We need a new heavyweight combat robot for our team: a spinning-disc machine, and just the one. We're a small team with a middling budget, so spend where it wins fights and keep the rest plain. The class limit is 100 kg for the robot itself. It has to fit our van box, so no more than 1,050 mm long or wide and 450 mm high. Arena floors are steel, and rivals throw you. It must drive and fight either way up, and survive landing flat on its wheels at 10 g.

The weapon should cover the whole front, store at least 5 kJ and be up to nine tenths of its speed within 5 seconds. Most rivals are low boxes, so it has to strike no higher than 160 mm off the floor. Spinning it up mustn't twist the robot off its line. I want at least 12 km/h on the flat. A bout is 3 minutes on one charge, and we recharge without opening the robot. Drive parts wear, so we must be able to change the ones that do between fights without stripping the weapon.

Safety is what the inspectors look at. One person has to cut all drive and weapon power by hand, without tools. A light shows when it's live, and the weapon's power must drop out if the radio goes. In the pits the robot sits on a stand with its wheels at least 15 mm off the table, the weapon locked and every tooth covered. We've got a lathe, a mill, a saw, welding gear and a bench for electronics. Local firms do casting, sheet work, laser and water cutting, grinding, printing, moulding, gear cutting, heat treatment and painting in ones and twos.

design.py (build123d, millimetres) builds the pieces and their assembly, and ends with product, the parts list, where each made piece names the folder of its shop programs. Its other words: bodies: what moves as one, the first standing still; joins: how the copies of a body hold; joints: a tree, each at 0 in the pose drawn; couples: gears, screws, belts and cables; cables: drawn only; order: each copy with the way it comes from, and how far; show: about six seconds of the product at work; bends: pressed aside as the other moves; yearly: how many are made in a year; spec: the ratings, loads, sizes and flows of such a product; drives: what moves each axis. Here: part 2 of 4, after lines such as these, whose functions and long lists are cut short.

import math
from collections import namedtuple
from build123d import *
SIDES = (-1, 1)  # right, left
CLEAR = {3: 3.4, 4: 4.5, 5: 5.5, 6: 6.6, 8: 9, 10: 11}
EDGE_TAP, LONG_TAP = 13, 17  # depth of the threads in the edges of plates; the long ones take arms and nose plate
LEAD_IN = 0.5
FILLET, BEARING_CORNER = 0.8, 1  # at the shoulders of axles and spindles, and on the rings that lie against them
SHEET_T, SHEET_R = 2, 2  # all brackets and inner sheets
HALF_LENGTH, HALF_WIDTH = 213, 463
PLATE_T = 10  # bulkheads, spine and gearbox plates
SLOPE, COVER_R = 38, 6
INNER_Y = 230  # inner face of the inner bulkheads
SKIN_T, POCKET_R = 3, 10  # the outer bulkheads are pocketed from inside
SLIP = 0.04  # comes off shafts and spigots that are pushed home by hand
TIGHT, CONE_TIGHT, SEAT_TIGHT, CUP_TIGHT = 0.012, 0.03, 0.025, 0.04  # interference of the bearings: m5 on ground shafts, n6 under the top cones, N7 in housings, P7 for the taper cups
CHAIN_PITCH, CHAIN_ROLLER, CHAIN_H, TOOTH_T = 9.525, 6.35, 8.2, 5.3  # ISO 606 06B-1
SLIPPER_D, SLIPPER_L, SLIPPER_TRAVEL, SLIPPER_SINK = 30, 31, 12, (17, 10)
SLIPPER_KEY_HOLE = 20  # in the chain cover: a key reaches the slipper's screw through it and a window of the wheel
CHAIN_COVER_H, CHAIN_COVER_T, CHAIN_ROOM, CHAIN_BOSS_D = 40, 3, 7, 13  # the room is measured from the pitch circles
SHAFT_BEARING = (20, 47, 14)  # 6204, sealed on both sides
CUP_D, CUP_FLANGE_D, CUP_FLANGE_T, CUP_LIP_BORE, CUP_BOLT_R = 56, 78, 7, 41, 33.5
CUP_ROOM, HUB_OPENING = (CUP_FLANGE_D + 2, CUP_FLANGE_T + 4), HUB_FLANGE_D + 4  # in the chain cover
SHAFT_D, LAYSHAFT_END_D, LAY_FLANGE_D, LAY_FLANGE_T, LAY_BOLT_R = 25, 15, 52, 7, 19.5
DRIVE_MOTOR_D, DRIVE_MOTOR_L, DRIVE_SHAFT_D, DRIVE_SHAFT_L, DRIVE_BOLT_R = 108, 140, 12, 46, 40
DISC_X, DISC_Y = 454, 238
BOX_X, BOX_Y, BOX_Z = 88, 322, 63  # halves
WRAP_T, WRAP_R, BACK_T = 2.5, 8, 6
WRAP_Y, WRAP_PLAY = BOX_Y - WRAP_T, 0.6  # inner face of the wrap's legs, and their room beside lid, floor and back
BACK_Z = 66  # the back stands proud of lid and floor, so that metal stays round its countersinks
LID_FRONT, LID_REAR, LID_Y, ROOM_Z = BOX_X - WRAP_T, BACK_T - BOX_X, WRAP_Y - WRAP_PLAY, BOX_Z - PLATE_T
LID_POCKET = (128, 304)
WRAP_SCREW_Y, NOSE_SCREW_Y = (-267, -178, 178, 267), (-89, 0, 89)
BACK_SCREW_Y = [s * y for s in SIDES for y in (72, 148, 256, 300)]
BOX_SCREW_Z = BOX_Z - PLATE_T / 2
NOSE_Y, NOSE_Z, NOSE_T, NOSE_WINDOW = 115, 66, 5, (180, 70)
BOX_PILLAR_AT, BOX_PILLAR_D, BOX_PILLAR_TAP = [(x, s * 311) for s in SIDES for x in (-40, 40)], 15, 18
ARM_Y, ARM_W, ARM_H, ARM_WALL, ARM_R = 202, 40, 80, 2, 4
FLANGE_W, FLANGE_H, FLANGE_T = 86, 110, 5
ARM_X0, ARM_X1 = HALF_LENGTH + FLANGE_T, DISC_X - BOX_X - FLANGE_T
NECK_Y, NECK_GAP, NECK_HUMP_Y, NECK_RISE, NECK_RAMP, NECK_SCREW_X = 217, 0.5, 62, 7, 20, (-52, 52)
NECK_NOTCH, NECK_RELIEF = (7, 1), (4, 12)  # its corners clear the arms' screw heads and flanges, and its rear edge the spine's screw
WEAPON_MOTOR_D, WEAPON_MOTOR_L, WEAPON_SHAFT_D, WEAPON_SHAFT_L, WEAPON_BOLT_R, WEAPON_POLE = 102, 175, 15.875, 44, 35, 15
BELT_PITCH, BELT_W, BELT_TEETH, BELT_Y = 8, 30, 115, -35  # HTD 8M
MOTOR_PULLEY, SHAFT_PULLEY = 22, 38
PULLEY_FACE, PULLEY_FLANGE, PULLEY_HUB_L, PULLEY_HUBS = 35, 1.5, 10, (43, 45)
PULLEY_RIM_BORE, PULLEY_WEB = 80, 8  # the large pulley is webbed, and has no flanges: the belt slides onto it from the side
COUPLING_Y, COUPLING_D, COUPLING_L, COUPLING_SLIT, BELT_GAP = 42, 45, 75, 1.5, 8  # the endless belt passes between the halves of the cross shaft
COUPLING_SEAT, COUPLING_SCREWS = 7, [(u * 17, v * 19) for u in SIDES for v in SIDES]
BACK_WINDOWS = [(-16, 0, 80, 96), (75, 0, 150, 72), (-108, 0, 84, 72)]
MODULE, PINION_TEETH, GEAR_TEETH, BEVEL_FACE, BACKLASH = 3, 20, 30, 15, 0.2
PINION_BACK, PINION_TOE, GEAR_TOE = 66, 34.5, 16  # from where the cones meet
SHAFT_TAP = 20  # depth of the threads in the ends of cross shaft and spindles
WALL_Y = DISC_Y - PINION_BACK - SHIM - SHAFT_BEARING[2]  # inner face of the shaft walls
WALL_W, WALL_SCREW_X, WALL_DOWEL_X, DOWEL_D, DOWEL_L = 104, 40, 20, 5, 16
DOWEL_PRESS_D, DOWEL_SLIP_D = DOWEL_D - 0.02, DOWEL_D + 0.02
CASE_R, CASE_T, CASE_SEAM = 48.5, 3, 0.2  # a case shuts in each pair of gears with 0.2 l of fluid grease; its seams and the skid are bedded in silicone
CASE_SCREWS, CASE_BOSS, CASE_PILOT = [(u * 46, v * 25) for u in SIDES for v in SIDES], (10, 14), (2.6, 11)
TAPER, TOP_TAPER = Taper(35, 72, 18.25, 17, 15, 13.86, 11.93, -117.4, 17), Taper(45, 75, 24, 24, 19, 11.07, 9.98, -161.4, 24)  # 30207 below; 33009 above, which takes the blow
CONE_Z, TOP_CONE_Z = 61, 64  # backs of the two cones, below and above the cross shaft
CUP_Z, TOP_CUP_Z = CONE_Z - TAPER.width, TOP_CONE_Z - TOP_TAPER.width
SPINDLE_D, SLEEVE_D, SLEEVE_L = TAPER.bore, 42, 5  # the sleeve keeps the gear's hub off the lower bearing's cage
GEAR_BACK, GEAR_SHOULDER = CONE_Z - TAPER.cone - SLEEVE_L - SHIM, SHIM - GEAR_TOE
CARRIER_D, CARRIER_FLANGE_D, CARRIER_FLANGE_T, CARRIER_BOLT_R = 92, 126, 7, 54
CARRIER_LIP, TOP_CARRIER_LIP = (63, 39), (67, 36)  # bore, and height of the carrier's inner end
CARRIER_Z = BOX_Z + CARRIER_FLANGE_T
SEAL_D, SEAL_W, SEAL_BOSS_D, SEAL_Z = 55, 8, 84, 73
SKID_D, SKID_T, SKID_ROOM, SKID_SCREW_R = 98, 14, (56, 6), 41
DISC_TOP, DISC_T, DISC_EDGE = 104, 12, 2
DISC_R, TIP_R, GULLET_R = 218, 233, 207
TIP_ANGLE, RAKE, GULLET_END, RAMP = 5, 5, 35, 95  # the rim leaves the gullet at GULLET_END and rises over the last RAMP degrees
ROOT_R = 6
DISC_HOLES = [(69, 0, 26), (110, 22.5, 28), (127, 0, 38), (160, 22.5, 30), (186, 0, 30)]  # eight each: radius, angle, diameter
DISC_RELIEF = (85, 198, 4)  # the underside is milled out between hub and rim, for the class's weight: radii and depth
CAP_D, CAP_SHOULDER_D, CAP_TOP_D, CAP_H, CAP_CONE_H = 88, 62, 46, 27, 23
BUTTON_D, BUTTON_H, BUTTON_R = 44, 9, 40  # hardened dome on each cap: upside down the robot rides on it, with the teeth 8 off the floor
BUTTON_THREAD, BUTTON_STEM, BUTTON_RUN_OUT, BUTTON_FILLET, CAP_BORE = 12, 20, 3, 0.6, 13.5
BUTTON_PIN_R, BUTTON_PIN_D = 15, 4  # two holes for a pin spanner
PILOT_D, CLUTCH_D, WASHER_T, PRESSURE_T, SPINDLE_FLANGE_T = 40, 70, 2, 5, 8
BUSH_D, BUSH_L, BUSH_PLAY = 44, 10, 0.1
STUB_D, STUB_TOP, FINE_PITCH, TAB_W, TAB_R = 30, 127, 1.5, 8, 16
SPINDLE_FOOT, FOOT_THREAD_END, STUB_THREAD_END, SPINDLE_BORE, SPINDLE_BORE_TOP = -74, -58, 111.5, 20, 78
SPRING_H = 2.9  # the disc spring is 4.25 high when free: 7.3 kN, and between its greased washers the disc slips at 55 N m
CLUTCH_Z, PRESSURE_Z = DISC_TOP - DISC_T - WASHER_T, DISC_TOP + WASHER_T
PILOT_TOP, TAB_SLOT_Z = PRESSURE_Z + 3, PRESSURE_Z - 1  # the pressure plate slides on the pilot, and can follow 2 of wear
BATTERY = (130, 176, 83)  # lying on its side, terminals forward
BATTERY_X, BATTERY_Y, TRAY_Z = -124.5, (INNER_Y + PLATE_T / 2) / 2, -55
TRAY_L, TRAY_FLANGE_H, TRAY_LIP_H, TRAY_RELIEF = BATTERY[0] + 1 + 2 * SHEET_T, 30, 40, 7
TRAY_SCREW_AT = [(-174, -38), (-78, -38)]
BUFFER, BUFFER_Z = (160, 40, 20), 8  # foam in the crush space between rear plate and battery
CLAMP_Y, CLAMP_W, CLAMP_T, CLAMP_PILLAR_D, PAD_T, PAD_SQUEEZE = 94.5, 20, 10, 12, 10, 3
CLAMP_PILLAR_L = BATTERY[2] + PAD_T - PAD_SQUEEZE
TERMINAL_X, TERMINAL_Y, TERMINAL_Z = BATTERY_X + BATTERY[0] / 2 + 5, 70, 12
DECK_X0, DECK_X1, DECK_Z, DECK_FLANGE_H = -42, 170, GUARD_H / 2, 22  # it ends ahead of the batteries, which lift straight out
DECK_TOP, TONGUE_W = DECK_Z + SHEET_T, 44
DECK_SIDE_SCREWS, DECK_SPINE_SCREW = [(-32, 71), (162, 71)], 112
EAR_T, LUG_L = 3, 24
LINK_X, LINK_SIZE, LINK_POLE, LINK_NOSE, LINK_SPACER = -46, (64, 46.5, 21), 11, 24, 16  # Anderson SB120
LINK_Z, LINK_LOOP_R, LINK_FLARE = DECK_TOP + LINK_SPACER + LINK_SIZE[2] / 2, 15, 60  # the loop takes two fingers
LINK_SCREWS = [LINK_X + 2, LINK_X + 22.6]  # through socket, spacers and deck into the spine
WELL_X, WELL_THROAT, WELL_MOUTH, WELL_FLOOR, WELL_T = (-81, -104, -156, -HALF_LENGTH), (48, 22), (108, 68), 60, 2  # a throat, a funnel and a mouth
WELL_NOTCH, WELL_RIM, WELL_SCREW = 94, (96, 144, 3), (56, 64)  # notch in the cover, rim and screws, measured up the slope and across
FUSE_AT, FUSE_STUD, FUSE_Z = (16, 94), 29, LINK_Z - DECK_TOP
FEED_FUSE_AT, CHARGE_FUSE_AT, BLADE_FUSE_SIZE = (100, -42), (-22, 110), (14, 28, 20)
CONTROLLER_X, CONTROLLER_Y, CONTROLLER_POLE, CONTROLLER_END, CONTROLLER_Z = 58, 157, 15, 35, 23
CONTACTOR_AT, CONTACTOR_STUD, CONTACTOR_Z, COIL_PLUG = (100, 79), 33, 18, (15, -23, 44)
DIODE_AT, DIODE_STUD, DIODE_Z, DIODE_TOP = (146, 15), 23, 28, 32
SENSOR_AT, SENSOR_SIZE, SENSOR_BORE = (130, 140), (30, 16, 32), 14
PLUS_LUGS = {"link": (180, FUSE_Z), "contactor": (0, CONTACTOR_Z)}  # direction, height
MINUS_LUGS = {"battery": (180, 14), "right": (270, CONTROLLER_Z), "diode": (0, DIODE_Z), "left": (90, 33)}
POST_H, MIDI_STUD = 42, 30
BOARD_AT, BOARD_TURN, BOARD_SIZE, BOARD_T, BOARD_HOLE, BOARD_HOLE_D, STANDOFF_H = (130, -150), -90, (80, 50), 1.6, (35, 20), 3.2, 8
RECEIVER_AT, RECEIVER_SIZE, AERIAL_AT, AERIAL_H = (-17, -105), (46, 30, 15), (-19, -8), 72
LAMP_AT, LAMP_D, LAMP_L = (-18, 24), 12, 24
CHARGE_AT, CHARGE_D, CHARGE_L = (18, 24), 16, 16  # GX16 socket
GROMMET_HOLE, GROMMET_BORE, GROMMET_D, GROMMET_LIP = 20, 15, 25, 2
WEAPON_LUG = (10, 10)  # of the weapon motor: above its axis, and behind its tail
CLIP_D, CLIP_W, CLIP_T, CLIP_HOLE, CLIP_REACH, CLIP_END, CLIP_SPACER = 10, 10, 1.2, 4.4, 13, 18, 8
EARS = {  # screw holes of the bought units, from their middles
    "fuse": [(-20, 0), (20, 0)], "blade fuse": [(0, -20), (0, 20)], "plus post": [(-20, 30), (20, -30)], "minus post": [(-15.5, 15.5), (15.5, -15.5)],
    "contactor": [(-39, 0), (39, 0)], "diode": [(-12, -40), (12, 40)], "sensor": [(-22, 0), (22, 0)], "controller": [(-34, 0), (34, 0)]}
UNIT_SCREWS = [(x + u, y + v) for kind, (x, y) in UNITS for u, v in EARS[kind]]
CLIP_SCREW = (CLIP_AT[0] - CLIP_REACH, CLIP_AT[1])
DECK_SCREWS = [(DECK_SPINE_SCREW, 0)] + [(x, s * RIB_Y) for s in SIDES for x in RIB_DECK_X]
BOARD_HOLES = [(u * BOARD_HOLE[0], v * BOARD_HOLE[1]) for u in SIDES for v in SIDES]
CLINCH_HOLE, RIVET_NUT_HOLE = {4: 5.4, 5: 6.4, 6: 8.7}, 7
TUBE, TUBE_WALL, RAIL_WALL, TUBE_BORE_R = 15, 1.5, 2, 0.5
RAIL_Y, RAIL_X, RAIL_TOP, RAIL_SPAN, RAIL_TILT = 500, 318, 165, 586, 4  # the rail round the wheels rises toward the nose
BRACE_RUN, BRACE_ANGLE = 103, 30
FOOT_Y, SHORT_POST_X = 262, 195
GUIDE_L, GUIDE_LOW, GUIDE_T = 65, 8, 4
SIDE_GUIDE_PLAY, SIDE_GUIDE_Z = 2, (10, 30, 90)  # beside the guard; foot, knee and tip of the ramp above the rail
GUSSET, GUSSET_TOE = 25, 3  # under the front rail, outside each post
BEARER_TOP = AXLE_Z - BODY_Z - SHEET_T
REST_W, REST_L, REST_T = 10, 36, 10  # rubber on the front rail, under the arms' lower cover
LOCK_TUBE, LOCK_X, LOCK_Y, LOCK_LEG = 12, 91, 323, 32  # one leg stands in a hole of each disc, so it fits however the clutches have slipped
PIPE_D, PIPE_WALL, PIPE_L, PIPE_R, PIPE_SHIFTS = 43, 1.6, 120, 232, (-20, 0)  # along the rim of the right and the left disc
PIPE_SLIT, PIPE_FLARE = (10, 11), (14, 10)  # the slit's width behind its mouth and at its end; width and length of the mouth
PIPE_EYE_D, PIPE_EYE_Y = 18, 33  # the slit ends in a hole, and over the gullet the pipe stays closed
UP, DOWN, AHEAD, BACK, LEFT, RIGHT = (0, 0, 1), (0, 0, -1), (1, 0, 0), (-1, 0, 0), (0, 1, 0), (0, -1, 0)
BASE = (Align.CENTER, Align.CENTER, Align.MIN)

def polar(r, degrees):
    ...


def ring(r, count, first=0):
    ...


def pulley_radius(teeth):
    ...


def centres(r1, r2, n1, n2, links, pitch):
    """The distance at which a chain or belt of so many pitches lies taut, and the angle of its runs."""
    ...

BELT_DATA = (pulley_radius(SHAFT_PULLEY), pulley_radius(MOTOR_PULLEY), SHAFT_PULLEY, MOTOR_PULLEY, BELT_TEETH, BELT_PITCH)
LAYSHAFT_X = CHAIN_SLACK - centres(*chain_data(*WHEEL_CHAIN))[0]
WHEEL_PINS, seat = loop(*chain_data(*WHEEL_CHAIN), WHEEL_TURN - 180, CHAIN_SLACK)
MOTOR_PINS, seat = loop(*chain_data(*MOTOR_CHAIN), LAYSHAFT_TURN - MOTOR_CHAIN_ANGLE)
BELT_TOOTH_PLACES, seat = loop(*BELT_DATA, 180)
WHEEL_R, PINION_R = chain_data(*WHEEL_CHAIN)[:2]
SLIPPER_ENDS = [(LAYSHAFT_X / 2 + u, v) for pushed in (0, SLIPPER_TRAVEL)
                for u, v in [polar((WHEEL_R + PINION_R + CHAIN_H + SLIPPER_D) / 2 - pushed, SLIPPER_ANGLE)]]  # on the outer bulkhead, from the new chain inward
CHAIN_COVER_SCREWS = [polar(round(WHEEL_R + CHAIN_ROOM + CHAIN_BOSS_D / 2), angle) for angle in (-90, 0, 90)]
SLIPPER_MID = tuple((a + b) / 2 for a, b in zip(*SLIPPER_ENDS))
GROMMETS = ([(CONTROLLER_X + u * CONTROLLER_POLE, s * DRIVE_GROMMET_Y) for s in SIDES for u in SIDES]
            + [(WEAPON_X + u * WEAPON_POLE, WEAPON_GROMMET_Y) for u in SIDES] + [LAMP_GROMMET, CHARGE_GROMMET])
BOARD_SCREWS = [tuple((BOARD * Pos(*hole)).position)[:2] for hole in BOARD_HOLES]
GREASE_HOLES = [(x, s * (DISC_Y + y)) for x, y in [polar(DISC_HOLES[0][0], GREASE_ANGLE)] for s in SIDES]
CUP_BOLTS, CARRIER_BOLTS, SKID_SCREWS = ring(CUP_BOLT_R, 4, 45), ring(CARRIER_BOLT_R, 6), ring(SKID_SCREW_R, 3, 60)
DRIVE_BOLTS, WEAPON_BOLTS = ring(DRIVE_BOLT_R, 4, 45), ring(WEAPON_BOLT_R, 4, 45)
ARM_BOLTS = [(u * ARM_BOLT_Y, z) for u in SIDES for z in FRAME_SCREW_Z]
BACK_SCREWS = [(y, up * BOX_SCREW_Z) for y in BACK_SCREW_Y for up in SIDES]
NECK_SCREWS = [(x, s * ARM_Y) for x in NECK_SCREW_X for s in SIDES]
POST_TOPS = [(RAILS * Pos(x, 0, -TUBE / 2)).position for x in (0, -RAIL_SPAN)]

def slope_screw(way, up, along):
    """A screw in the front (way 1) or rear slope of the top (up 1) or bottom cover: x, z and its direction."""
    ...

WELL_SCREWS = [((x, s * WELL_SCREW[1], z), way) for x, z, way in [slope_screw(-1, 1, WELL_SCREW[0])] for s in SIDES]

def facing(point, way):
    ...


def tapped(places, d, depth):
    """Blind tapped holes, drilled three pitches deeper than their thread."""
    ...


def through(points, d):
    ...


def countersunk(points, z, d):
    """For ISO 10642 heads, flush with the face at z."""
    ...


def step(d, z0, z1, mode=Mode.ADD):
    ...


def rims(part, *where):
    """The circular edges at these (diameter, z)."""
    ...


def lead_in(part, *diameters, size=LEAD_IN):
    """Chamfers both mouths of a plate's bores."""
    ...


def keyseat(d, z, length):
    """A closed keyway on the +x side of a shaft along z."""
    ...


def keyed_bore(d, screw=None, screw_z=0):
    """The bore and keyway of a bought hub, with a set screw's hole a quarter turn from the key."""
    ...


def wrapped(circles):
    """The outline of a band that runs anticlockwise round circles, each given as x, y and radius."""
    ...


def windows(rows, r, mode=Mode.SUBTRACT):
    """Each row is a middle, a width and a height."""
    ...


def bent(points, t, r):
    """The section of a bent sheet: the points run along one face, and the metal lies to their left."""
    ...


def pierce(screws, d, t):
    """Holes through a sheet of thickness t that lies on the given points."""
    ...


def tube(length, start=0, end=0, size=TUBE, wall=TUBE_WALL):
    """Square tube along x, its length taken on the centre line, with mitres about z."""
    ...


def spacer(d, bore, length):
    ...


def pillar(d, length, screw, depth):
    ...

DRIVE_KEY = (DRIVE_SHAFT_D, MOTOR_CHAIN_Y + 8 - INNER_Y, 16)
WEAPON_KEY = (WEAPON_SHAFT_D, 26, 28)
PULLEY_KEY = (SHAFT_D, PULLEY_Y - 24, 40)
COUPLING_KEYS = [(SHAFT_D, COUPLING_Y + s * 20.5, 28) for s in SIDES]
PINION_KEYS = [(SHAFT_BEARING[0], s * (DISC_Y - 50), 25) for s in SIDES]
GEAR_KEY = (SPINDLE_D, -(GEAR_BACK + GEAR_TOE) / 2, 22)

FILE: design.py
def make_chain_slipper():
    with BuildPart() as slipper:
        add(spacer(SLIPPER_D, CLEAR[8], SLIPPER_L))
        step(SLIPPER_SINK[0], SLIPPER_L - SLIPPER_SINK[1], SLIPPER_L, Mode.SUBTRACT)
    return slipper.part


def chain_cover_outline(wall):
    """Round both sprockets and the slipper; the outside also takes in the bosses of the screws."""
    wheel, pinion = (0, 0, WHEEL_R + CHAIN_ROOM + wall), (LAYSHAFT_X, 0, PINION_R + CHAIN_ROOM + wall)
    slipper = (SLIPPER_ENDS[0][0], -SLIPPER_ENDS[0][1], SLIPPER_D / 2 + 2 + wall)
    bosses = [circle for x, y in CHAIN_COVER_SCREWS for circle in ((x, y, CHAIN_BOSS_D / 2), wheel)]
    return wrapped([pinion, slipper, *(bosses if wall else [wheel])])


def make_chain_cover():
    """z = 0 lies on the outer bulkhead; the hub comes out through its face."""
    with BuildPart() as cover:
        extrude(chain_cover_outline(CHAIN_COVER_T), amount=CHAIN_COVER_H, dir=UP)
        extrude(chain_cover_outline(0), amount=CHAIN_COVER_H - CHAIN_COVER_T, dir=UP, mode=Mode.SUBTRACT)
        with Locations((LAYSHAFT_X, 0)):  # clears the bearing cup and its screws
            Cylinder(CUP_ROOM[0] / 2, CUP_ROOM[1], align=BASE, mode=Mode.SUBTRACT)
        Hole(HUB_OPENING / 2)
        through([(SLIPPER_MID[0], -SLIPPER_MID[1])], SLIPPER_KEY_HOLE)
        through(CHAIN_COVER_SCREWS, CLEAR[5])
    return cover.part


def chain(pins):
    """06B-1 roller chain: inner links with their rollers, and outer links with their pins."""
    inside, inner_w, outer_w, pin_d, pin_l = 5.72, 8.5, 10.7, 3.28, 13.5
    ends = [(s * CHAIN_PITCH / 2, 0) for s in SIDES]
    with BuildPart() as inner:
        with BuildSketch(Plane.XY.offset(inside / 2), Plane.XY.offset(-inner_w / 2)):
            SlotCenterToCenter(CHAIN_PITCH, CHAIN_H)
        extrude(amount=(inner_w - inside) / 2)
        with Locations(*ends):
            Cylinder(CHAIN_ROLLER / 2, inside)
        through(ends, pin_d + 0.1)
    with BuildPart() as outer:
        with BuildSketch(Plane.XY.offset(outer_w / 2 - 1), Plane.XY.offset(-outer_w / 2)):
            SlotCenterToCenter(CHAIN_PITCH, CHAIN_H)
        extrude(amount=1)
        with Locations(*ends):
            Cylinder(pin_d / 2, pin_l)
    points = [p.position for p in pins]
    links = [Location((p + q) / 2, (0, 0, math.degrees(math.atan2(q.Y - p.Y, q.X - p.X)))) for p, q in zip(points, points[1:] + points[:1])]
    return Part(Compound([(outer if k % 2 else inner).part.solid().moved(place) for k, place in enumerate(links)]).wrapped)


def make_wheel_chain():
    return chain(WHEEL_PINS)


def make_motor_chain():
    return chain(MOTOR_PINS)


def lug(place, d=10):
    """A crimped ring terminal; its barrel points along x and ends LUG_L from the stud."""
    with Locations(place):
        Cylinder(0.8 * d, 2)
        Box(LUG_L - 6, d - 2, 2, align=(Align.MIN, Align.CENTER, Align.CENTER))
        with Locations(facing((LUG_L / 2, 0, 0), AHEAD)):
            Cylinder(d / 2, LUG_L / 2, align=BASE)


def motor_case(d, length, shaft, bolts, bolt):
    """The mounting face lies on z = 0, the can below it."""
    with BuildPart() as case:
        step(d, 0, -length)
        chamfer(case.edges().filter_by(GeomType.CIRCLE), 2)
        step(d - 30, -20, 12 - length, Mode.SUBTRACT)
        step(shaft + 0.1, 0, 4 - length, Mode.SUBTRACT)
        with Locations(*bolts):
            Hole(bolt / 2, 14)
    return case.part


def motor_rotor(d, length, shaft, shaft_l, key):
    with BuildPart() as rotor:
        step(shaft, shaft_l, 4.1 - length)
        chamfer(rims(rotor, (shaft, shaft_l)), LEAD_IN)
        step(d - 32, -20.1, 42 - length)  # armature
        step(d / 2.5, 42 - length, 12.1 - length)  # commutator
        keyseat(*key)
    return rotor.part


def make_drive_motor():
    with BuildPart() as motor:
        add(motor_case(DRIVE_MOTOR_D, DRIVE_MOTOR_L, DRIVE_SHAFT_D, DRIVE_BOLTS, 6))
        for s in SIDES:
            with Locations(facing((s * CONTROLLER_POLE, DRIVE_MOTOR_D / 2 - 4, 22 - DRIVE_MOTOR_L), LEFT)):
                Cylinder(5, 16, align=BASE)
            lug(Plane((s * CONTROLLER_POLE, DRIVE_MOTOR_D / 2 + 8, 22 - DRIVE_MOTOR_L), x_dir=UP, z_dir=LEFT).location, 8)
    return motor.part


def make_drive_rotor():
    return motor_rotor(DRIVE_MOTOR_D, DRIVE_MOTOR_L, DRIVE_SHAFT_D, DRIVE_SHAFT_L, DRIVE_KEY)


# ---------------------------------------------------------------- arms and gearbox
def make_arm():
    with BuildPart() as arm:
        with BuildSketch(Plane.YZ):
            RectangleRounded(ARM_W, ARM_H, ARM_R)
            RectangleRounded(ARM_W - 2 * ARM_WALL, ARM_H - 2 * ARM_WALL, ARM_R - ARM_WALL, mode=Mode.SUBTRACT)
        extrude(amount=(ARM_X1 - ARM_X0) / 2, both=True)
        through([(x, 0) for x in NECK_SCREW_X], RIVET_NUT_HOLE)
    return arm.part


def make_arm_flange():
    with BuildPart() as flange:
        with BuildSketch():
            RectangleRounded(FLANGE_W, FLANGE_H, 8)
            RectangleRounded(ARM_W - 10, ARM_H - 10, 5, mode=Mode.SUBTRACT)
        extrude(amount=FLANGE_T)
        through(ARM_BOLTS, CLEAR[6])
    return flange.part


def make_neck_cover():
    foot, half = NECK_HUMP_Y + NECK_RISE / math.tan(math.radians(NECK_RAMP)), (ARM_X1 - ARM_X0) / 2 + FLANGE_T - NECK_GAP
    with BuildPart() as cover:
        with BuildSketch(Plane.YZ):
            add(bent([(-NECK_Y, 0), (-foot, 0), (-NECK_HUMP_Y, NECK_RISE), (NECK_HUMP_Y, NECK_RISE), (foot, 0), (NECK_Y, 0)], SHEET_T, SHEET_R))
        extrude(amount=half, both=True)
        with Locations((-half, 0, NECK_RISE)):
            Box(2 * NECK_RELIEF[0], NECK_RELIEF[1], 4 * SHEET_T, mode=Mode.SUBTRACT)
        with Locations(*[(u * (ARM_X1 - ARM_X0) / 2, s * ARM_Y) for u in SIDES for s in SIDES]):
            Box(2 * NECK_NOTCH[0], FLANGE_W + 2 * NECK_NOTCH[1], 4 * SHEET_T, mode=Mode.SUBTRACT)
        through(NECK_SCREWS, CLEAR[5])
    return cover.part


def make_gearbox_back():
    with BuildPart() as plate:
        with BuildSketch():
            RectangleRounded(2 * LID_Y, 2 * BACK_Z, 1)
            windows(BACK_WINDOWS, 6)
        extrude(amount=BACK_T)
        through([(s * ARM_Y + y, z) for s in SIDES for y, z in ARM_BOLTS], CLEAR[6])
        countersunk(BACK_SCREWS, BACK_T, 5)
    return plate.part


def make_gearbox_plate():
    """Lid and floor; z = 0 is the outer face, and the spindles stand on the y axis."""
    with BuildPart() as plate:
        with BuildSketch() as outline:
            with Locations(((LID_FRONT + LID_REAR) / 2, 0)):
                Rectangle(LID_FRONT - LID_REAR, 2 * LID_Y)
            fillet(outline.vertices().group_by(Axis.X)[-1], WRAP_R + 1)
        extrude(amount=PLATE_T)
        with BuildSketch(Plane.XY.offset(SKIN_T)):
            RectangleRounded(*LID_POCKET, POCKET_R)
        extrude(amount=PLATE_T, mode=Mode.SUBTRACT)
        through([(0, s * DISC_Y) for s in SIDES], CARRIER_D)
        lead_in(plate, CARRIER_D)
        through([(x, s * DISC_Y + y) for s in SIDES for x, y in CARRIER_BOLTS] + GREASE_HOLES, 6)
        through([(u * WALL_SCREW_X, s * (WALL_Y + PLATE_T / 2)) for u in SIDES for s in SIDES], CLEAR[6])
        through([(u * WALL_DOWEL_X, s * (WALL_Y + PLATE_T / 2)) for u in SIDES for s in SIDES], DOWEL_SLIP_D)
        through(BOX_PILLAR_AT, CLEAR[8])
        tapped([facing((LID_FRONT, y, PLATE_T / 2), AHEAD) for y in WRAP_SCREW_Y], 5, EDGE_TAP)
        tapped([facing((LID_FRONT, y, PLATE_T / 2), AHEAD) for y in NOSE_SCREW_Y], 5, LONG_TAP - 2)
        tapped([facing((LID_REAR, y, PLATE_T / 2), BACK) for y in BACK_SCREW_Y], 5, EDGE_TAP)
    return plate.part


def make_shaft_wall():
    with BuildPart() as wall:
        with BuildSketch():
            RectangleRounded(WALL_W, 2 * ROOM_Z, 2)
        extrude(amount=PLATE_T)
        Hole(CUP_D / 2)
        lead_in(wall, CUP_D)
        through(CUP_BOLTS, 5)
        through(CASE_SCREWS, CLEAR[4])
        tapped([facing((u * WALL_SCREW_X, up * ROOM_Z, PLATE_T / 2), (0, up, 0)) for u in SIDES for up in SIDES], 6, EDGE_TAP)
        with Locations(*[facing((u * WALL_DOWEL_X, up * ROOM_Z, PLATE_T / 2), (0, up, 0)) for u in SIDES for up in SIDES]):
            Hole(DOWEL_PRESS_D / 2, DOWEL_L / 2 + 2)
    return wall.part


def make_gear_case():
    """Stands round a spindle between lid and floor; its legs are screwed to the shaft wall, toward -y."""
    leg = DISC_Y - WALL_Y - PLATE_T
    with BuildPart() as case:
        with BuildSketch():
            for r, mode in ((CASE_R + CASE_T, Mode.ADD), (CASE_R, Mode.SUBTRACT)):
                Circle(r, mode=mode)
                Rectangle(2 * r, leg, align=(Align.CENTER, Align.MAX), mode=mode)
        extrude(amount=ROOM_Z - CASE_SEAM, both=True)
        with Locations(*[facing((x, -leg, z), LEFT) for x, z in CASE_SCREWS]):
            Box(CASE_BOSS[0], *CASE_BOSS, align=BASE)
            Cylinder(CASE_PILOT[0] / 2, CASE_PILOT[1], align=BASE, mode=Mode.SUBTRACT)
    return case.part


def make_gearbox_pillar():
    return pillar(BOX_PILLAR_D, 2 * ROOM_Z, 8, BOX_PILLAR_TAP)


def make_gearbox_wrap():
    with BuildPart() as wrap:
        with BuildSketch():
            add(bent([(-BOX_X, WRAP_Y), (LID_FRONT, WRAP_Y), (LID_FRONT, -WRAP_Y), (-BOX_X, -WRAP_Y)], WRAP_T, WRAP_R))
        extrude(amount=BOX_Z, both=True, dir=UP)
        pierce([((LID_FRONT, y, up * BOX_SCREW_Z), AHEAD) for y in WRAP_SCREW_Y + NOSE_SCREW_Y for up in SIDES], CLEAR[5], WRAP_T)
        with BuildSketch(Plane.YZ.offset(LID_FRONT)):  # belt and coupling are changed through it
            RectangleRounded(*NOSE_WINDOW, POCKET_R)
        extrude(amount=WRAP_T, mode=Mode.SUBTRACT)
    return wrap.part


def make_nose_plate():
    with BuildPart() as plate:
        with BuildSketch():
            RectangleRounded(2 * NOSE_Y, 2 * NOSE_Z, 5)
        extrude(amount=NOSE_T)
        through([(y, up * BOX_SCREW_Z) for y in NOSE_SCREW_Y for up in SIDES], CLEAR[5])
    return plate.part


def make_weapon_motor():
    with BuildPart() as motor:
        add(motor_case(WEAPON_MOTOR_D, WEAPON_MOTOR_L, WEAPON_SHAFT_D, WEAPON_BOLTS, 8))
        for s in SIDES:
            with Locations((s * WEAPON_POLE, WEAPON_LUG[0], -WEAPON_MOTOR_L)):
                Cylinder(6, WEAPON_LUG[1] + 4, align=(Align.CENTER, Align.CENTER, Align.MAX))
            lug(Location((s * WEAPON_POLE, WEAPON_LUG[0], -WEAPON_MOTOR_L - WEAPON_LUG[1]), (0, 0, 90)))
    return motor.part


def make_weapon_rotor():
    return motor_rotor(WEAPON_MOTOR_D, WEAPON_MOTOR_L, WEAPON_SHAFT_D, WEAPON_SHAFT_L, WEAPON_KEY)


def pulley(teeth, bore, hub, flanged):
    """HTD 8M pulley, flanged or webbed; the hub's end lies on z = 0, and a groove points to +x."""
    r, face = pulley_radius(teeth) - 0.686, PULLEY_HUB_L + PULLEY_FLANGE
    with BuildPart() as part:
        with BuildSketch(Plane.XY.offset(face)):
            Circle(r)
            with PolarLocations(r, teeth):
                Ellipse(3.5, 3, mode=Mode.SUBTRACT)
        extrude(amount=PULLEY_FACE)
        for s in SIDES:
            edge = face + (1 + s) * PULLEY_FACE / 2
            if flanged:
                step(2 * r + 7, edge, edge + s * PULLEY_FLANGE)
            else:
                step(PULLEY_RIM_BORE, edge, edge - s * (PULLEY_FACE - PULLEY_WEB) / 2, Mode.SUBTRACT)
        step(hub, 0, face + PULLEY_FACE)
        keyed_bore(bore, 5, PULLEY_HUB_L / 2)
    return part.part


def make_motor_pulley():
    return pulley(MOTOR_PULLEY, WEAPON_SHAFT_D, PULLEY_HUBS[0], True)


def make_shaft_pulley():
    return pulley(SHAFT_PULLEY, SHAFT_D, PULLEY_HUBS[1], False)


def make_belt():
    back, land = 1.55, 0.686
    r1, r2 = BELT_DATA[:2]
    c, a = centres(*BELT_DATA)
    tooth = [(-2.8, 0), (-2.2, 1.8), (-0.9, 3.1), (0.9, 3.1), (2.2, 1.8), (2.8, 0)]
    top1, top2 = Vector(polar(r1 + back, 90 - a)), Vector(polar(r2 + back, 90 - a)) + Vector(c, 0)
    with BuildPart() as belt:
        with BuildSketch():
            with BuildLine():
                Line(top1, top2)
                ThreePointArc(top2, (c + r2 + back, 0), (top2.X, -top2.Y))
                Line((top2.X, -top2.Y), (top1.X, -top1.Y))
                ThreePointArc((top1.X, -top1.Y), (-r1 - back, 0), top1)
            make_face()
            Polygon(*[(place * Pos(u, -land - depth)).position for place in BELT_TOOTH_PLACES for u, depth in tooth][::-1], align=None, mode=Mode.SUBTRACT)
        extrude(amount=BELT_W / 2, both=True)
    return belt.part


CROSS_SHAFT_END = DISC_Y - PINION_TOE - 0.5  # it falls short, so that the washer clamps the pinion
CROSS_SHAFT_KEYS = {-1: (PULLEY_KEY, COUPLING_KEYS[0], PINION_KEYS[0]), 1: (COUPLING_KEYS[1], PINION_KEYS[1])}


def cross_shaft(s):
    """The right (-1) or left half, from bright bar; z is measured from the middle of the robot."""
    journal, start, end = SHAFT_BEARING[0] + TIGHT, COUPLING_Y + s * BELT_GAP / 2, s * CROSS_SHAFT_END
    with BuildPart() as shaft:
        step(journal, start, end)
        step(SHAFT_D, start, s * WALL_Y)
        chamfer(rims(shaft, (journal, end), (SHAFT_D, s * WALL_Y), (SHAFT_D, start)), LEAD_IN)
        tapped([facing((0, 0, end), (0, 0, s))], 8, SHAFT_TAP)
        for key in CROSS_SHAFT_KEYS[s]:
            keyseat(*key)
    return shaft.part


def make_right_cross_shaft():
    return cross_shaft(-1)


def make_left_cross_shaft():
    return cross_shaft(1)


def coupling_half(side):
    """Of a two-piece clamp coupling: the keyed half (1) takes the heads of the screws, the other their threads."""
    with BuildPart() as half:
        step(COUPLING_D, -COUPLING_L / 2, COUPLING_L / 2)
        chamfer(half.edges().filter_by(GeomType.CIRCLE), 1)
        keyed_bore(SHAFT_D)
        split(bisect_by=Plane((side * COUPLING_SLIT / 2, 0, 0), z_dir=(side, 0, 0)))
        with Locations(*[facing((COUPLING_SEAT, y, z), AHEAD) for y, z in COUPLING_SCREWS]):
            Cylinder(10.5 / 2, COUPLING_D, align=BASE, mode=Mode.SUBTRACT)
            Cylinder((CLEAR[6] if side > 0 else 6) / 2, 2 * COUPLING_D, mode=Mode.SUBTRACT)
    return half.part


def bevel_gear(teeth, mate, first_gap):
    """The toothed rim of a straight bevel gear, with the apex of its cone at the origin and its body toward +z."""
    cone, far = math.atan2(teeth, mate), MODULE * math.hypot(teeth, mate) / 2
    toe, spur = 1 - BEVEL_FACE / far, MODULE * teeth / 2 / math.cos(cone)
    base, pressure = spur * math.cos(math.radians(20)), math.radians(20)

    def point(scale, out, across=0):
        return Vector(far * math.sin(cone) + out * math.cos(cone), across, far * math.cos(cone) - out * math.sin(cone)) * scale

    flank = []
    for r in (spur + MODULE * k for k in (-1.25, -0.7, -0.35, 0, 0.35, 0.7, 1.15)):
        angle = math.acos(min(base / r, 1))
        half = (math.pi * MODULE + BACKLASH) / (4 * spur) + math.tan(angle) - angle - math.tan(pressure) + pressure
        flank.append((r * math.cos(half) - spur, r * math.sin(half)))
    outline = [(out, -across) for out, across in flank[::-1]] + flank
    gap = Solid.make_loft([Wire.make_polygon([point(scale, *p) for p in outline]) for scale in (toe - 0.05, 1.05)], ruled=True)
    section = [(p.X, p.Z) for p in (point(toe, -1.7 * MODULE), point(toe, MODULE), point(1, MODULE), point(1, -2.3 * MODULE))]
    with BuildPart() as rim:
        with BuildSketch(Plane.XZ):
            Polygon((0, section[0][1]), *section, (0, section[-1][1]), align=None)
        revolve(axis=Axis.Z)
        with PolarLocations(0, teeth, first_gap):
            add(gap, mode=Mode.SUBTRACT)
    return rim.part


def make_bevel_pinion():
    with BuildPart() as pinion:
        add(bevel_gear(PINION_TEETH, GEAR_TEETH, 180 / PINION_TEETH))
        step(34, PINION_TOE, PINION_BACK - 4)
        step(27, PINION_TOE, PINION_BACK)
        keyed_bore(SHAFT_BEARING[0])
    return pinion.part


def make_bevel_gear():
    with BuildPart() as gear:
        add(bevel_gear(GEAR_TEETH, PINION_TEETH, 0))
        step(48, GEAR_TOE, GEAR_BACK)
        keyed_bore(SPINDLE_D)
    return gear.part


def carrier(bearing, cup_z, lip, top):
    seat = bearing.od - CUP_TIGHT
    with BuildPart() as part:
        step(CARRIER_D - SLIP, lip[1], BOX_Z)
        step(CARRIER_FLANGE_D, BOX_Z, CARRIER_Z)
        step(SEAL_BOSS_D, BOX_Z, top)
        step(seat, cup_z, top, Mode.SUBTRACT)
        Hole(lip[0] / 2)
        chamfer(rims(part, (CARRIER_D - SLIP, lip[1]), (seat, top), (CARRIER_FLANGE_D, CARRIER_Z)), LEAD_IN)
        countersunk(CARRIER_BOLTS, CARRIER_Z, 6)
    return part.part


def make_carrier():
    """The lower one, which the skid closes."""
    with BuildPart() as part:
        add(carrier(TAPER, CUP_Z, CARRIER_LIP, CARRIER_Z))
        tapped([Pos(x, y, CARRIER_Z) for x, y in SKID_SCREWS], 5, EDGE_TAP)
    return part.part


def make_top_carrier():
    return carrier(TOP_TAPER, TOP_CUP_Z, TOP_CARRIER_LIP, SEAL_Z)


def make_skid():
    """z = 0 lies on the carrier."""
    with BuildPart() as skid:
        step(SKID_D, 0, SKID_T)
        step(SKID_ROOM[0], 0, SKID_ROOM[1], Mode.SUBTRACT)
        chamfer(rims(skid, (SKID_D, SKID_T)), 1.5)
        countersunk(SKID_SCREWS, SKID_T, 5)
    return skid.part


def make_spindle():
    """z is measured from the cross shaft. Only the top cone is pressed on; gear and lower cone slide, so that shims can be tried. Threads: M35 x 1.5 below, M30 x 1.5 above."""
    seat, pilot = TOP_TAPER.bore + CONE_TIGHT, PILOT_D - BUSH_PLAY
    with BuildPart() as spindle:
        step(SPINDLE_D, SPINDLE_FOOT, FOOT_THREAD_END)
        step(SPINDLE_D - SLIP / 2, FOOT_THREAD_END, GEAR_SHOULDER)
        step(SLEEVE_D, GEAR_SHOULDER, TOP_CUP_Z)
        step(seat, TOP_CUP_Z, TOP_CONE_Z)
        step(SEAL_D, TOP_CONE_Z, CLUTCH_Z)
        step(CLUTCH_D, CLUTCH_Z - SPINDLE_FLANGE_T, CLUTCH_Z)
        step(pilot, CLUTCH_Z, PILOT_TOP)
        step(STUB_D, CLUTCH_Z, STUB_TOP)
        fillet(rims(spindle, (seat, TOP_CONE_Z)), FILLET)
        chamfer(rims(spindle, (SPINDLE_D, SPINDLE_FOOT), (STUB_D, STUB_TOP), (SEAL_D, TOP_CONE_Z)), 1)
        chamfer(rims(spindle, (SLEEVE_D, GEAR_SHOULDER), (seat, TOP_CUP_Z), (pilot, PILOT_TOP), (CLUTCH_D, CLUTCH_Z), (CLUTCH_D, CLUTCH_Z - SPINDLE_FLANGE_T)), LEAD_IN)
        step(SPINDLE_BORE, SPINDLE_FOOT, SPINDLE_BORE_TOP, Mode.SUBTRACT)
        tapped([Pos(0, 0, STUB_TOP)], BUTTON_THREAD, SHAFT_TAP)
        keyseat(*GEAR_KEY)
        with BuildSketch(Plane((TAB_R, 0, STUB_TOP), x_dir=UP, z_dir=AHEAD)):  # takes the pressure plate's tab
            SlotCenterToCenter(2 * (STUB_TOP - TAB_SLOT_Z), TAB_W)
        extrude(amount=PILOT_D, mode=Mode.SUBTRACT)
    return spindle.part


def make_spindle_sleeve():
    return spacer(SLEEVE_D, SPINDLE_D + 0.1, SLEEVE_L)


# ---------------------------------------------------------------- discs
def make_disc():
    """The right one, which turns anticlockwise."""
    tip = Vector(polar(TIP_R, TIP_ANGLE))
    root = tip - Vector(polar(TIP_R - GULLET_R, TIP_ANGLE + RAKE))
    rim, ramp = polar(DISC_R, GULLET_END), polar(DISC_R, TIP_ANGLE + 180 - RAMP)
    with BuildPart() as disc:
        with BuildSketch() as outline:
            with BuildLine() as lobe:
                Line(tip, root)
                TangentArc(rim, root, tangent=polar(1, GULLET_END - 90))
                RadiusArc(rim, ramp, -DISC_R)
                TangentArc(ramp, -tip, tangent=polar(1, TIP_ANGLE + 270 - RAMP))
                add(lobe.line.rotate(Axis.Z, 180))
            make_face()
            fillet([outline.vertices().sort_by_distance(root * s)[0] for s in SIDES], ROOT_R)
        extrude(amount=DISC_T / 2, both=True)
        chamfer([e for e in disc.edges() if abs(e.center().Z) > 1], DISC_EDGE)
        with BuildSketch(Plane.XY.offset(-DISC_T / 2)):
            Circle(DISC_RELIEF[1])
            Circle(DISC_RELIEF[0], mode=Mode.SUBTRACT)
        extrude(amount=DISC_RELIEF[2], mode=Mode.SUBTRACT)
        Hole(BUSH_D / 2)
        lead_in(disc, BUSH_D)
        for r, first, d in DISC_HOLES:
            through(ring(r, 8, first), d)
    return disc.part


def make_left_disc():
    right = make_disc()
    with BuildPart() as disc:
        mirror(right, about=Plane.XZ)
    return disc.part


def make_friction_washer():
    with BuildPart() as washer:
        step(CLUTCH_D, 0, WASHER_T)
        Hole(PILOT_D / 2 + 0.3)
    return washer.part


def make_pressure_plate():
    with BuildPart() as plate:
        with BuildSketch():
            Circle(PILOT_D / 2 + 0.2)
            with Locations((TAB_R + 0.3, 0)):
                Rectangle(PILOT_D, TAB_W - 0.4, align=(Align.MIN, Align.CENTER), mode=Mode.SUBTRACT)
        step(CLUTCH_D, 0, PRESSURE_T)
        extrude(amount=PRESSURE_T, mode=Mode.SUBTRACT)
    return plate.part


def make_hub_cap():
    """z = 0 stands 1 above the disc; the steps inside clear plate, spring and nut."""
    with BuildPart() as cap:
        with BuildSketch(Plane.XZ):
            Polygon((0, 0), (CAP_D / 2, 0), (CAP_D / 2, 2), (CAP_SHOULDER_D / 2, CAP_CONE_H), (CAP_TOP_D / 2, CAP_H), (0, CAP_H), align=None)
        revolve(axis=Axis.Z)
        for d, z in ((CLUTCH_D + 2, PRESSURE_Z + PRESSURE_T + 1), (65, PRESSURE_Z + PRESSURE_T + SPRING_H + 1.1), (48, STUB_TOP)):
            step(d, 0, z - DISC_TOP - 1, Mode.SUBTRACT)
        Hole(CAP_BORE / 2)
    return cap.part


def make_wear_button():
    """z = 0 lies on the cap, which it clamps to the spindle."""
    rim = (BUTTON_D / 2, BUTTON_H - BUTTON_R + math.sqrt(BUTTON_R ** 2 - BUTTON_D ** 2 / 4))
    with BuildPart() as button:
        with BuildSketch(Plane.XZ):
            with BuildLine():
                Polyline((0, BUTTON_H), (0, 0), (BUTTON_D / 2, 0), rim)
                RadiusArc(rim, (0, BUTTON_H), -BUTTON_R)
            make_face()
        revolve(axis=Axis.Z)
        step(BUTTON_THREAD, 0, -BUTTON_STEM)
        chamfer(rims(button, (BUTTON_THREAD, -BUTTON_STEM)), 1)
        fillet(rims(button, (BUTTON_THREAD, 0)), BUTTON_FILLET)
        through([(u * BUTTON_PIN_R, 0) for u in SIDES], BUTTON_PIN_D)
    return button.part


# ---------------------------------------------------------------- electrics
def make_battery_tray():
    half, top, lip = BATTERY_Y - PLATE_T / 2, TRAY_Z + TRAY_FLANGE_H, TRAY_Z + TRAY_LIP_H
    rear, front = BATTERY_X - TRAY_L / 2, BATTERY_X + TRAY_L / 2
    with BuildPart() as tray:
        with BuildSketch(Plane.YZ.offset(BATTERY_X)):
            add(bent([(-half, top), (-half, TRAY_Z), (half, TRAY_Z), (half, top)], SHEET_T, SHEET_R))
        extrude(amount=TRAY_L / 2 - TRAY_RELIEF, both=True)
        with BuildSketch(Plane.XZ):
            add(bent([(rear, lip), (rear, TRAY_Z), (front, TRAY_Z), (front, lip)], SHEET_T, SHEET_R))
        extrude(amount=half - TRAY_RELIEF, both=True)
        pierce([((x, s * half, z), LEFT) for x, z in TRAY_SCREW_AT for s in SIDES], CLEAR[5], SHEET_T)
        pierce([((LAYSHAFT_X, s * half, 0), LEFT) for s in SIDES], CUP_FLANGE_D + 4, SHEET_T)  # clears the bearing cup
        pierce([((BATTERY_X, s * CLAMP_Y, TRAY_Z), UP) for s in SIDES], CLEAR[6], SHEET_T)
    return tray.part


def make_battery_buffer():
    with BuildPart() as buffer:
        Box(*BUFFER, align=BASE)
    return buffer.part


def make_battery_bar():
    with BuildPart() as bar:
        with BuildSketch():
            RectangleRounded(CLAMP_W, 2 * CLAMP_Y + 16, 5)
        extrude(amount=CLAMP_T)
        through([(0, s * CLAMP_Y) for s in SIDES], CLEAR[6])
    return bar.part


def make_battery_pillar():
    return pillar(CLAMP_PILLAR_D, CLAMP_PILLAR_L, 6, EDGE_TAP)


def make_battery_pad():
    with BuildPart() as pad:
        Box(CLAMP_W, BATTERY[1] - 16, PAD_T, align=BASE)
    return pad.part


def battery(up):
    """The lug on its outer terminal, on the side given, is turned up; the inner one points at the other battery."""
    z, face = TERMINAL_Z - TRAY_Z - SHEET_T, BATTERY[0] / 2
    with BuildPart() as part:
        Box(*BATTERY, align=BASE)
        fillet(part.edges(), 3)
        for s in SIDES:
            with Locations(facing((face, s * TERMINAL_Y, z), AHEAD)):
                Cylinder(6, 10, align=BASE)
            lug(Plane((TERMINAL_X - BATTERY_X, s * TERMINAL_Y, z), x_dir=UP if s == up else (0, s, 0), z_dir=AHEAD).location, 9)
    return part.part


def make_right_battery():
    return battery(-1)


def make_left_battery():
    return battery(1)

def make_deck():
    top = DECK_Z + DECK_FLANGE_H
    with BuildPart() as deck:
        with BuildSketch(Plane.YZ.offset(DECK_X0)):
            add(bent([(-INNER_Y, top), (-INNER_Y, DECK_Z), (INNER_Y, DECK_Z), (INNER_Y, top)], SHEET_T, SHEET_R))
        extrude(amount=DECK_X1 - DECK_X0, dir=AHEAD)
        with BuildSketch(Plane.XY.offset(DECK_Z)):  # tongue under the link's socket
            with Locations((DECK_X0, 0)):
                RectangleRounded(2 * (DECK_X0 - LINK_X) + LINK_SIZE[0], TONGUE_W, 5)
        extrude(amount=SHEET_T)
        through(GROMMETS, GROMMET_HOLE)
        pierce([((x, s * INNER_Y, z), LEFT) for x, z in DECK_SIDE_SCREWS for s in SIDES], CLEAR[5], SHEET_T)
        through(DECK_SCREWS + [(x, 0) for x in LINK_SCREWS], CLEAR[5])
        through(UNIT_SCREWS + [CLIP_SCREW], CLINCH_HOLE[4])
        through(BOARD_SCREWS, CLEAR[3])
    return deck.part


def make_switch_board():
    with BuildPart() as board:
        with BuildSketch():
            Rectangle(*BOARD_SIZE)
        extrude(amount=BOARD_T)
        through(BOARD_HOLES, BOARD_HOLE_D)
    return board.part


def ears(kind):
    """The foot of a bought unit, with its two screw holes."""
    with BuildSketch(mode=Mode.PRIVATE) as foot:
        SlotCenterPoint((0, 0), EARS[kind][1], 12)
        with Locations(*EARS[kind]):
            Circle(CLEAR[4] / 2, mode=Mode.SUBTRACT)
    extrude(foot.sketch, amount=EAR_T, dir=UP)


def make_link_socket():
    length, width, height = LINK_SIZE
    with BuildPart() as socket:
        Box(*LINK_SIZE, align=BASE)
        through([(x - LINK_X, 0) for x in LINK_SCREWS], 5.1)
        with Locations((-length / 2, 0, height / 2)):
            Box(2 * LINK_NOSE + 2, width - 6, height - 6, mode=Mode.SUBTRACT)
    return socket.part


def make_link():
    """A plug whose two poles are joined by a loop of cable, which is its handle; its shoulder lies on x = 0."""
    length, width, height = LINK_SIZE
    with BuildPart() as link:
        Box(length - LINK_NOSE, width, height - 1, align=(Align.MAX, Align.CENTER, Align.CENTER))
        Box(LINK_NOSE, width - 6, height - 6 + SLIP, align=(Align.MIN, Align.CENTER, Align.CENTER))
        chamfer(link.edges().group_by(Axis.X)[-1], 2)
        with BuildLine():
            out = JernArc((LINK_NOSE - length, LINK_POLE), BACK, LINK_LOOP_R, -LINK_FLARE)
            corner = JernArc(out @ 1, out % 1, LINK_LOOP_R, 90 + LINK_FLARE)
            Line(corner @ 1, ((corner @ 1).X, 0))
            mirror(about=Plane.XZ)
        with BuildSketch(Plane((LINK_NOSE - length, LINK_POLE, 0), z_dir=BACK)):
            Circle(CLIP_D / 2)
        sweep()
    return link.part


def funnel(wall):
    sections = 2 * [(LINK_Z, *WELL_THROAT)] + 2 * [(WELL_FLOOR + WELL_MOUTH[1] / 2, *WELL_MOUTH)]
    with BuildPart() as part:
        for x, (z, width, height) in zip(WELL_X, sections):
            with BuildSketch(Plane((x, 0, z), x_dir=LEFT, z_dir=AHEAD)):
                Rectangle(width + 2 * wall, height + 2 * wall)
        loft(ruled=True)
    return part.part


def make_link_well():
    """Hangs under the top cover's notch: it keeps fingers and chips out of the body, and funnels the link to its socket."""
    x, z, way = slope_screw(-1, 1, WELL_SCREW[0])
    slope = Plane((x, 0, z), x_dir=RIGHT, z_dir=way)
    with BuildPart() as well:
        add(funnel(WELL_T))
        split(bisect_by=slope, keep=Keep.BOTTOM)
        with BuildSketch(slope):
            RectangleRounded(WELL_RIM[1], WELL_RIM[0], 5)
        extrude(amount=-WELL_RIM[2])
        add(funnel(0), mode=Mode.SUBTRACT)
        pierce(WELL_SCREWS, CLEAR[4], WELL_RIM[2])
    return well.part


def make_blade_fuse():
    with BuildPart() as fuse:
        Box(*BLADE_FUSE_SIZE, align=BASE)
        ears("blade fuse")
        Box(5, 12, BLADE_FUSE_SIZE[2] + 7, align=BASE)
    return fuse.part


def make_grommet():
    """z = 0 lies on the deck."""
    with BuildPart() as grommet:
        step(GROMMET_D, 0, GROMMET_LIP)
        step(GROMMET_D, -SHEET_T, -SHEET_T - GROMMET_LIP)
        fillet(grommet.edges().filter_by(GeomType.CIRCLE), 0.4 * GROMMET_LIP)
        step(GROMMET_HOLE, 0, -SHEET_T)
        Hole(GROMMET_BORE / 2)
        fillet(rims(grommet, (GROMMET_BORE, GROMMET_LIP), (GROMMET_BORE, -SHEET_T - GROMMET_LIP)), 0.2 * GROMMET_LIP)
    return grommet.part


def make_cable_clip():
    """A P-clip, drawn shut; the cable runs along y, and the screw lies toward +x."""
    r = CLIP_D / 2 + CLIP_T
    with BuildPart() as clip:
        with BuildSketch(Plane.XZ):
            Rectangle(CLIP_END, 2 * CLIP_T, align=Align.MIN)
            with Locations((0, r)):
                Circle(r)
                Circle(CLIP_D / 2, mode=Mode.SUBTRACT)
        extrude(amount=CLIP_W / 2, both=True)
        through([(CLIP_REACH, 0)], CLIP_HOLE)
    return clip.part


def make_fuse():
    with BuildPart() as fuse:
        Box(26, 2 * FUSE_STUD + 30, FUSE_Z - 6, align=BASE)
        ears("fuse")
        with Locations((0, 0, FUSE_Z + 2)):
            Box(22, 32, 9)
            Box(16, 2 * FUSE_STUD, 2)
        for s in SIDES:
            with Locations((0, s * FUSE_STUD)):
                Cylinder(6, FUSE_Z + 9, align=BASE)
            lug(Location((0, s * FUSE_STUD, FUSE_Z), (0, 0, s * 90)))
    return fuse.part


def stud(lugs):
    Cylinder(5, POST_H, align=BASE)
    for turn, z in lugs.values():
        lug(Location((0, 0, z), (0, 0, turn)))


def make_plus_post():
    """Its stud feeds the contactor, and each controller through a MIDI fuse."""
    with BuildPart() as post:
        Box(26, 2 * MIDI_STUD + 20, 11, align=BASE)
        ears("plus post")
        stud(PLUS_LUGS)
        for s in SIDES:
            with Locations((0, s * MIDI_STUD / 2, 11)):
                Box(12, MIDI_STUD + 10, 1, align=BASE)
                Box(12, 12, 8, align=BASE)
            with Locations((0, s * MIDI_STUD)):
                Cylinder(3, CONTROLLER_Z + 6, align=BASE)
            lug(Location((0, s * MIDI_STUD, CONTROLLER_Z), (0, 0, s * 90)), 8)
    return post.part


def make_minus_post():
    with BuildPart() as post:
        Cone(15, 11, 11, align=BASE)
        ears("minus post")
        stud(MINUS_LUGS)
    return post.part


def make_weapon_diode():
    """The common anode lies toward +y; the other end's cathode goes to the minus post, the middle one to the motor's plus."""
    with BuildPart() as module:
        Box(34, 68, DIODE_Z - 6, align=BASE)
        ears("diode")
        with GridLocations(0, DIODE_STUD, 1, 3):
            Cylinder(6, DIODE_TOP, align=BASE)
        for s in SIDES:
            lug(Location((0, s * DIODE_STUD, DIODE_Z), (0, 0, s * 90)))
    return module.part


def make_current_sensor():
    """The motor's lead passes through it along y."""
    with BuildPart() as sensor:
        Box(*SENSOR_SIZE, align=BASE)
        ears("sensor")
        with Locations(facing((0, 0, CONTACTOR_Z), LEFT)):
            Hole(SENSOR_BORE / 2)
    return sensor.part


def make_contactor():
    with BuildPart() as contactor:
        Cylinder(25, 56, align=BASE)
        fillet(rims(contactor, (50, 56)), 4)
        ears("contactor")
        for s in SIDES:
            with Locations((0, s * CONTACTOR_STUD, CONTACTOR_Z)):
                Cylinder(6, 16)
            with Locations((0, s * (CONTACTOR_STUD - 6), CONTACTOR_Z - 7)):
                Box(14, 14, 4)
            lug(Location((0, s * CONTACTOR_STUD, CONTACTOR_Z), (0, 0, s * 90)))
        with Locations(COIL_PLUG):
            Box(10, 16, 8)
    return contactor.part


def make_controller():
    """Supply terminals at one end, motor terminals at the other, and a 40 mm fan on top."""
    with BuildPart() as controller:
        Box(57, 2 * CONTROLLER_END, CONTROLLER_Z - 5, align=BASE)
        ears("controller")
        Box(40, 40, 44, align=BASE)
        step(37, 34, 44, Mode.SUBTRACT)
        step(16, 34, 43)
        with Locations((0, 0, 39)):
            with PolarLocations(12, 7):
                Box(11, 1, 7, rotation=(35, 0, 0))
        with Locations(*[(u * CONTROLLER_POLE, v * (CONTROLLER_END - 5), CONTROLLER_Z) for u in SIDES for v in SIDES]):
            Box(10, 10, 10)
    return controller.part


def make_receiver():
    with BuildPart() as receiver:
        Box(*RECEIVER_SIZE, align=BASE)
        fillet(receiver.edges().filter_by(Axis.Z), 3)
        with Locations(AERIAL_AT):
            Cylinder(1.5, AERIAL_H, align=BASE)  # aerial, under the window in the roof
    return receiver.part


def make_lamp():
    with BuildPart() as lamp:
        step(LAMP_D + 3, 0, 2)
        step(LAMP_D - 4, 2, 4)
        fillet(rims(lamp, (LAMP_D - 4, 4)), 1.5)
        step(LAMP_D, 0, -LAMP_L)
    return lamp.part


def make_charge_socket():
    with BuildPart() as socket:
        step(CHARGE_D + 3, 0, 2)
        step(CHARGE_D, 5, -CHARGE_L)
        step(CHARGE_D - 3, 5, -6, Mode.SUBTRACT)
        with Locations(*[(0, s * 3, -6) for s in SIDES]):
            Cylinder(1.2, 6, align=BASE)
    return socket.part


# ---------------------------------------------------------------- pit equipment
def make_end_rail():
    return tube(2 * RAIL_Y, 45, -45, wall=RAIL_WALL)


def make_side_rail():
    return tube(RAIL_SPAN, 45, -45, wall=RAIL_WALL)


def make_corner_brace():
    return tube(BRACE_RUN / math.sin(math.radians(BRACE_ANGLE)), BRACE_ANGLE, BRACE_ANGLE - 90)


def make_front_post():
    return tube(POST_TOPS[0].Z - TUBE, 0, RAIL_TILT)


def make_rear_post():
    return tube(POST_TOPS[1].Z - TUBE, 0, RAIL_TILT)


def make_short_post():
    return tube(BEARER_TOP - 2 * TUBE)


def make_foot_rail():
    return tube(POST_TOPS[0].X - POST_TOPS[1].X + TUBE)


def make_bearer():
    return tube(2 * SHORT_POST_X + TUBE)


def make_cross_tie():
    return tube(2 * FOOT_Y - TUBE)


def make_cradle_guide():
    """It is welded to a cross tie at x = 0, and its ramp falls toward +x at the slope of the belly."""
    with BuildPart() as guide:
        with BuildSketch() as outline:
            Polygon((0, -TUBE), (GUIDE_L, 0), (GUIDE_L, GUIDE_LOW), (0, GUIDE_LOW + GUIDE_L * math.tan(math.radians(SLOPE))), align=None)
            fillet(outline.vertices().sort_by(Axis.Y)[2:], GUIDE_T)
        extrude(amount=GUIDE_T / 2, both=True)
    return guide.part


def make_side_guide():
    """It is welded to a side rail, whose inner top edge lies at 0, and its ramp falls toward +x, to the side of the guard."""
    reach, (foot, knee, tip) = RAIL_Y - TUBE / 2 - HALF_WIDTH - SIDE_GUIDE_PLAY, SIDE_GUIDE_Z
    with BuildPart() as guide:
        with BuildSketch() as outline:
            Polygon((0, 3 - TUBE), (reach, foot), (reach, knee), (-TUBE / 2, tip), (-TUBE, tip), (-TUBE, 0), (0, 0), align=None)
            fillet(outline.vertices().sort_by(Axis.Y)[-3:], GUIDE_T)
        extrude(amount=GUIDE_T / 2, both=True)
    return guide.part


def make_post_gusset():
    """Its heel is the z axis, and is cut off to clear the weld of post and rail."""
    with BuildPart() as gusset:
        with BuildSketch():
            Polygon((GUSSET_TOE, 0), (GUSSET, 0), (GUSSET, GUSSET_TOE), (GUSSET_TOE, GUSSET), (0, GUSSET), (0, GUSSET_TOE), align=None)
        extrude(amount=GUIDE_T / 2, both=True)
    return gusset.part


def make_arm_rest():
    with BuildPart() as rest:
        Box(REST_W, REST_L, REST_T, align=BASE)
    return rest.part


def make_lock_rail():
    return tube(2 * LOCK_Y - LOCK_TUBE, size=LOCK_TUBE)


def make_lock_bar():
    return tube(2 * LOCK_X - LOCK_TUBE, size=LOCK_TUBE)


def make_lock_leg():
    return tube(LOCK_LEG, size=LOCK_TUBE)


def make_lock_foot():
    """A rear corner of the lock, which stands on the disc."""
    return tube(LOCK_TUBE, size=LOCK_TUBE)


def make_tooth_cover():
    """Thin pipe along y, slit on its -x side. The disc springs the slit open against the pipe's closed end, and each lip grips with 12 to 18 N."""
    lip = [(PIPE_EYE_Y, PIPE_SLIT[1] / 2), (PIPE_FLARE[1] - PIPE_L / 2, PIPE_SLIT[0] / 2), (-PIPE_L / 2, PIPE_FLARE[0] / 2)]
    with BuildPart() as pipe:
        with BuildSketch(Plane.XZ):
            Circle(PIPE_D / 2)
            Circle(PIPE_D / 2 - PIPE_WALL, mode=Mode.SUBTRACT)
        extrude(amount=PIPE_L / 2, both=True)
        with BuildSketch(Plane.YZ):
            Polygon(*lip, *[(y, -z) for y, z in lip[::-1]], align=None)
            with Locations((PIPE_EYE_Y, 0)):
                Circle(PIPE_EYE_D / 2)
        extrude(amount=PIPE_D, dir=BACK, mode=Mode.SUBTRACT)
    return pipe.part


# ---------------------------------------------------------------- standard parts
def hexagon(across, z, depth, mode=Mode.ADD):
    with BuildSketch(Plane.XY.offset(z), mode=Mode.PRIVATE) as shape:
        RegularPolygon(across / 2, 6, major_radius=False)
    extrude(shape.sketch, amount=depth, mode=mode)


def screw(d, length, head, key):
    """head: its section from the shank to the top, as (radius, z)."""
    tip = min(0.6, 0.12 * d)
    with BuildPart() as part:
        with BuildSketch(Plane.XZ):
            Polygon((0, -length), (d / 2 - tip, -length), (d / 2, tip - length), *head, (0, head[-1][1]), align=None)
        revolve(axis=Axis.Z)
        hexagon(key, head[-1][1], -0.4 * d, Mode.SUBTRACT)
    return part.part


def cap_screw(d, length):
    across, key = {5: (8.5, 4), 6: (10, 5), 8: (13, 6), 10: (16, 8), 12: (18, 10)}[d]  # ISO 4762
    return screw(d, length, [(d / 2, 0), (across / 2, 0), (across / 2, 0.9 * d), (0.45 * across, d)], key)


def button_screw(d, length):
    across, key = {3: (5.7, 2), 4: (7.6, 2.5), 5: (9.5, 3), 6: (10.5, 4), 8: (14, 5)}[d]  # ISO 7380
    return screw(d, length, [(d / 2, 0), *[(r * across, z * d) for r, z in ((0.5, 0), (0.5, 0.08), (0.45, 0.24), (0.36, 0.42), (0.24, 0.55))]], key)


def hexagon_bolt(d, length):
    across, high = {6: (10, 4), 8: (13, 5.3)}[d]  # ISO 4017
    with BuildPart() as bolt:
        step(d, 0, -length)
        chamfer(rims(bolt, (d, -length)), 0.6)
        hexagon(across, 0, high)
    return bolt.part


def countersunk_screw(d, length):
    return screw(d, length, [(d / 2, -0.62 * d), (1.12 * d, 0)], {5: 3, 6: 4, 8: 5}[d])  # ISO 10642


def tapping_screw(d, length):
    return screw(d, length, [(d / 2, 0), (0.94 * d, 0), (0.94 * d, 0.48 * d), (0.64 * d, 0.83 * d)], d / 2)  # pan head


def set_screw(d, length):
    return screw(d, length, [(d / 2, 0)], d / 2)  # ISO 4026


def lock_nut(d):
    across, high, whole = {4: (7, 3.2, 5), 5: (8, 4.7, 6.2), 6: (10, 5.2, 7), 8: (13, 6.8, 9.2)}[d]  # ISO 10511
    with BuildPart() as nut:
        hexagon(across, 0, high)
        step(0.94 * across, high, whole)
        Hole(d / 2)
    return nut.part


def plain_nut(d, across, high):
    with BuildPart() as nut:
        hexagon(across, 0, high)
        Hole(d / 2)
    return nut.part
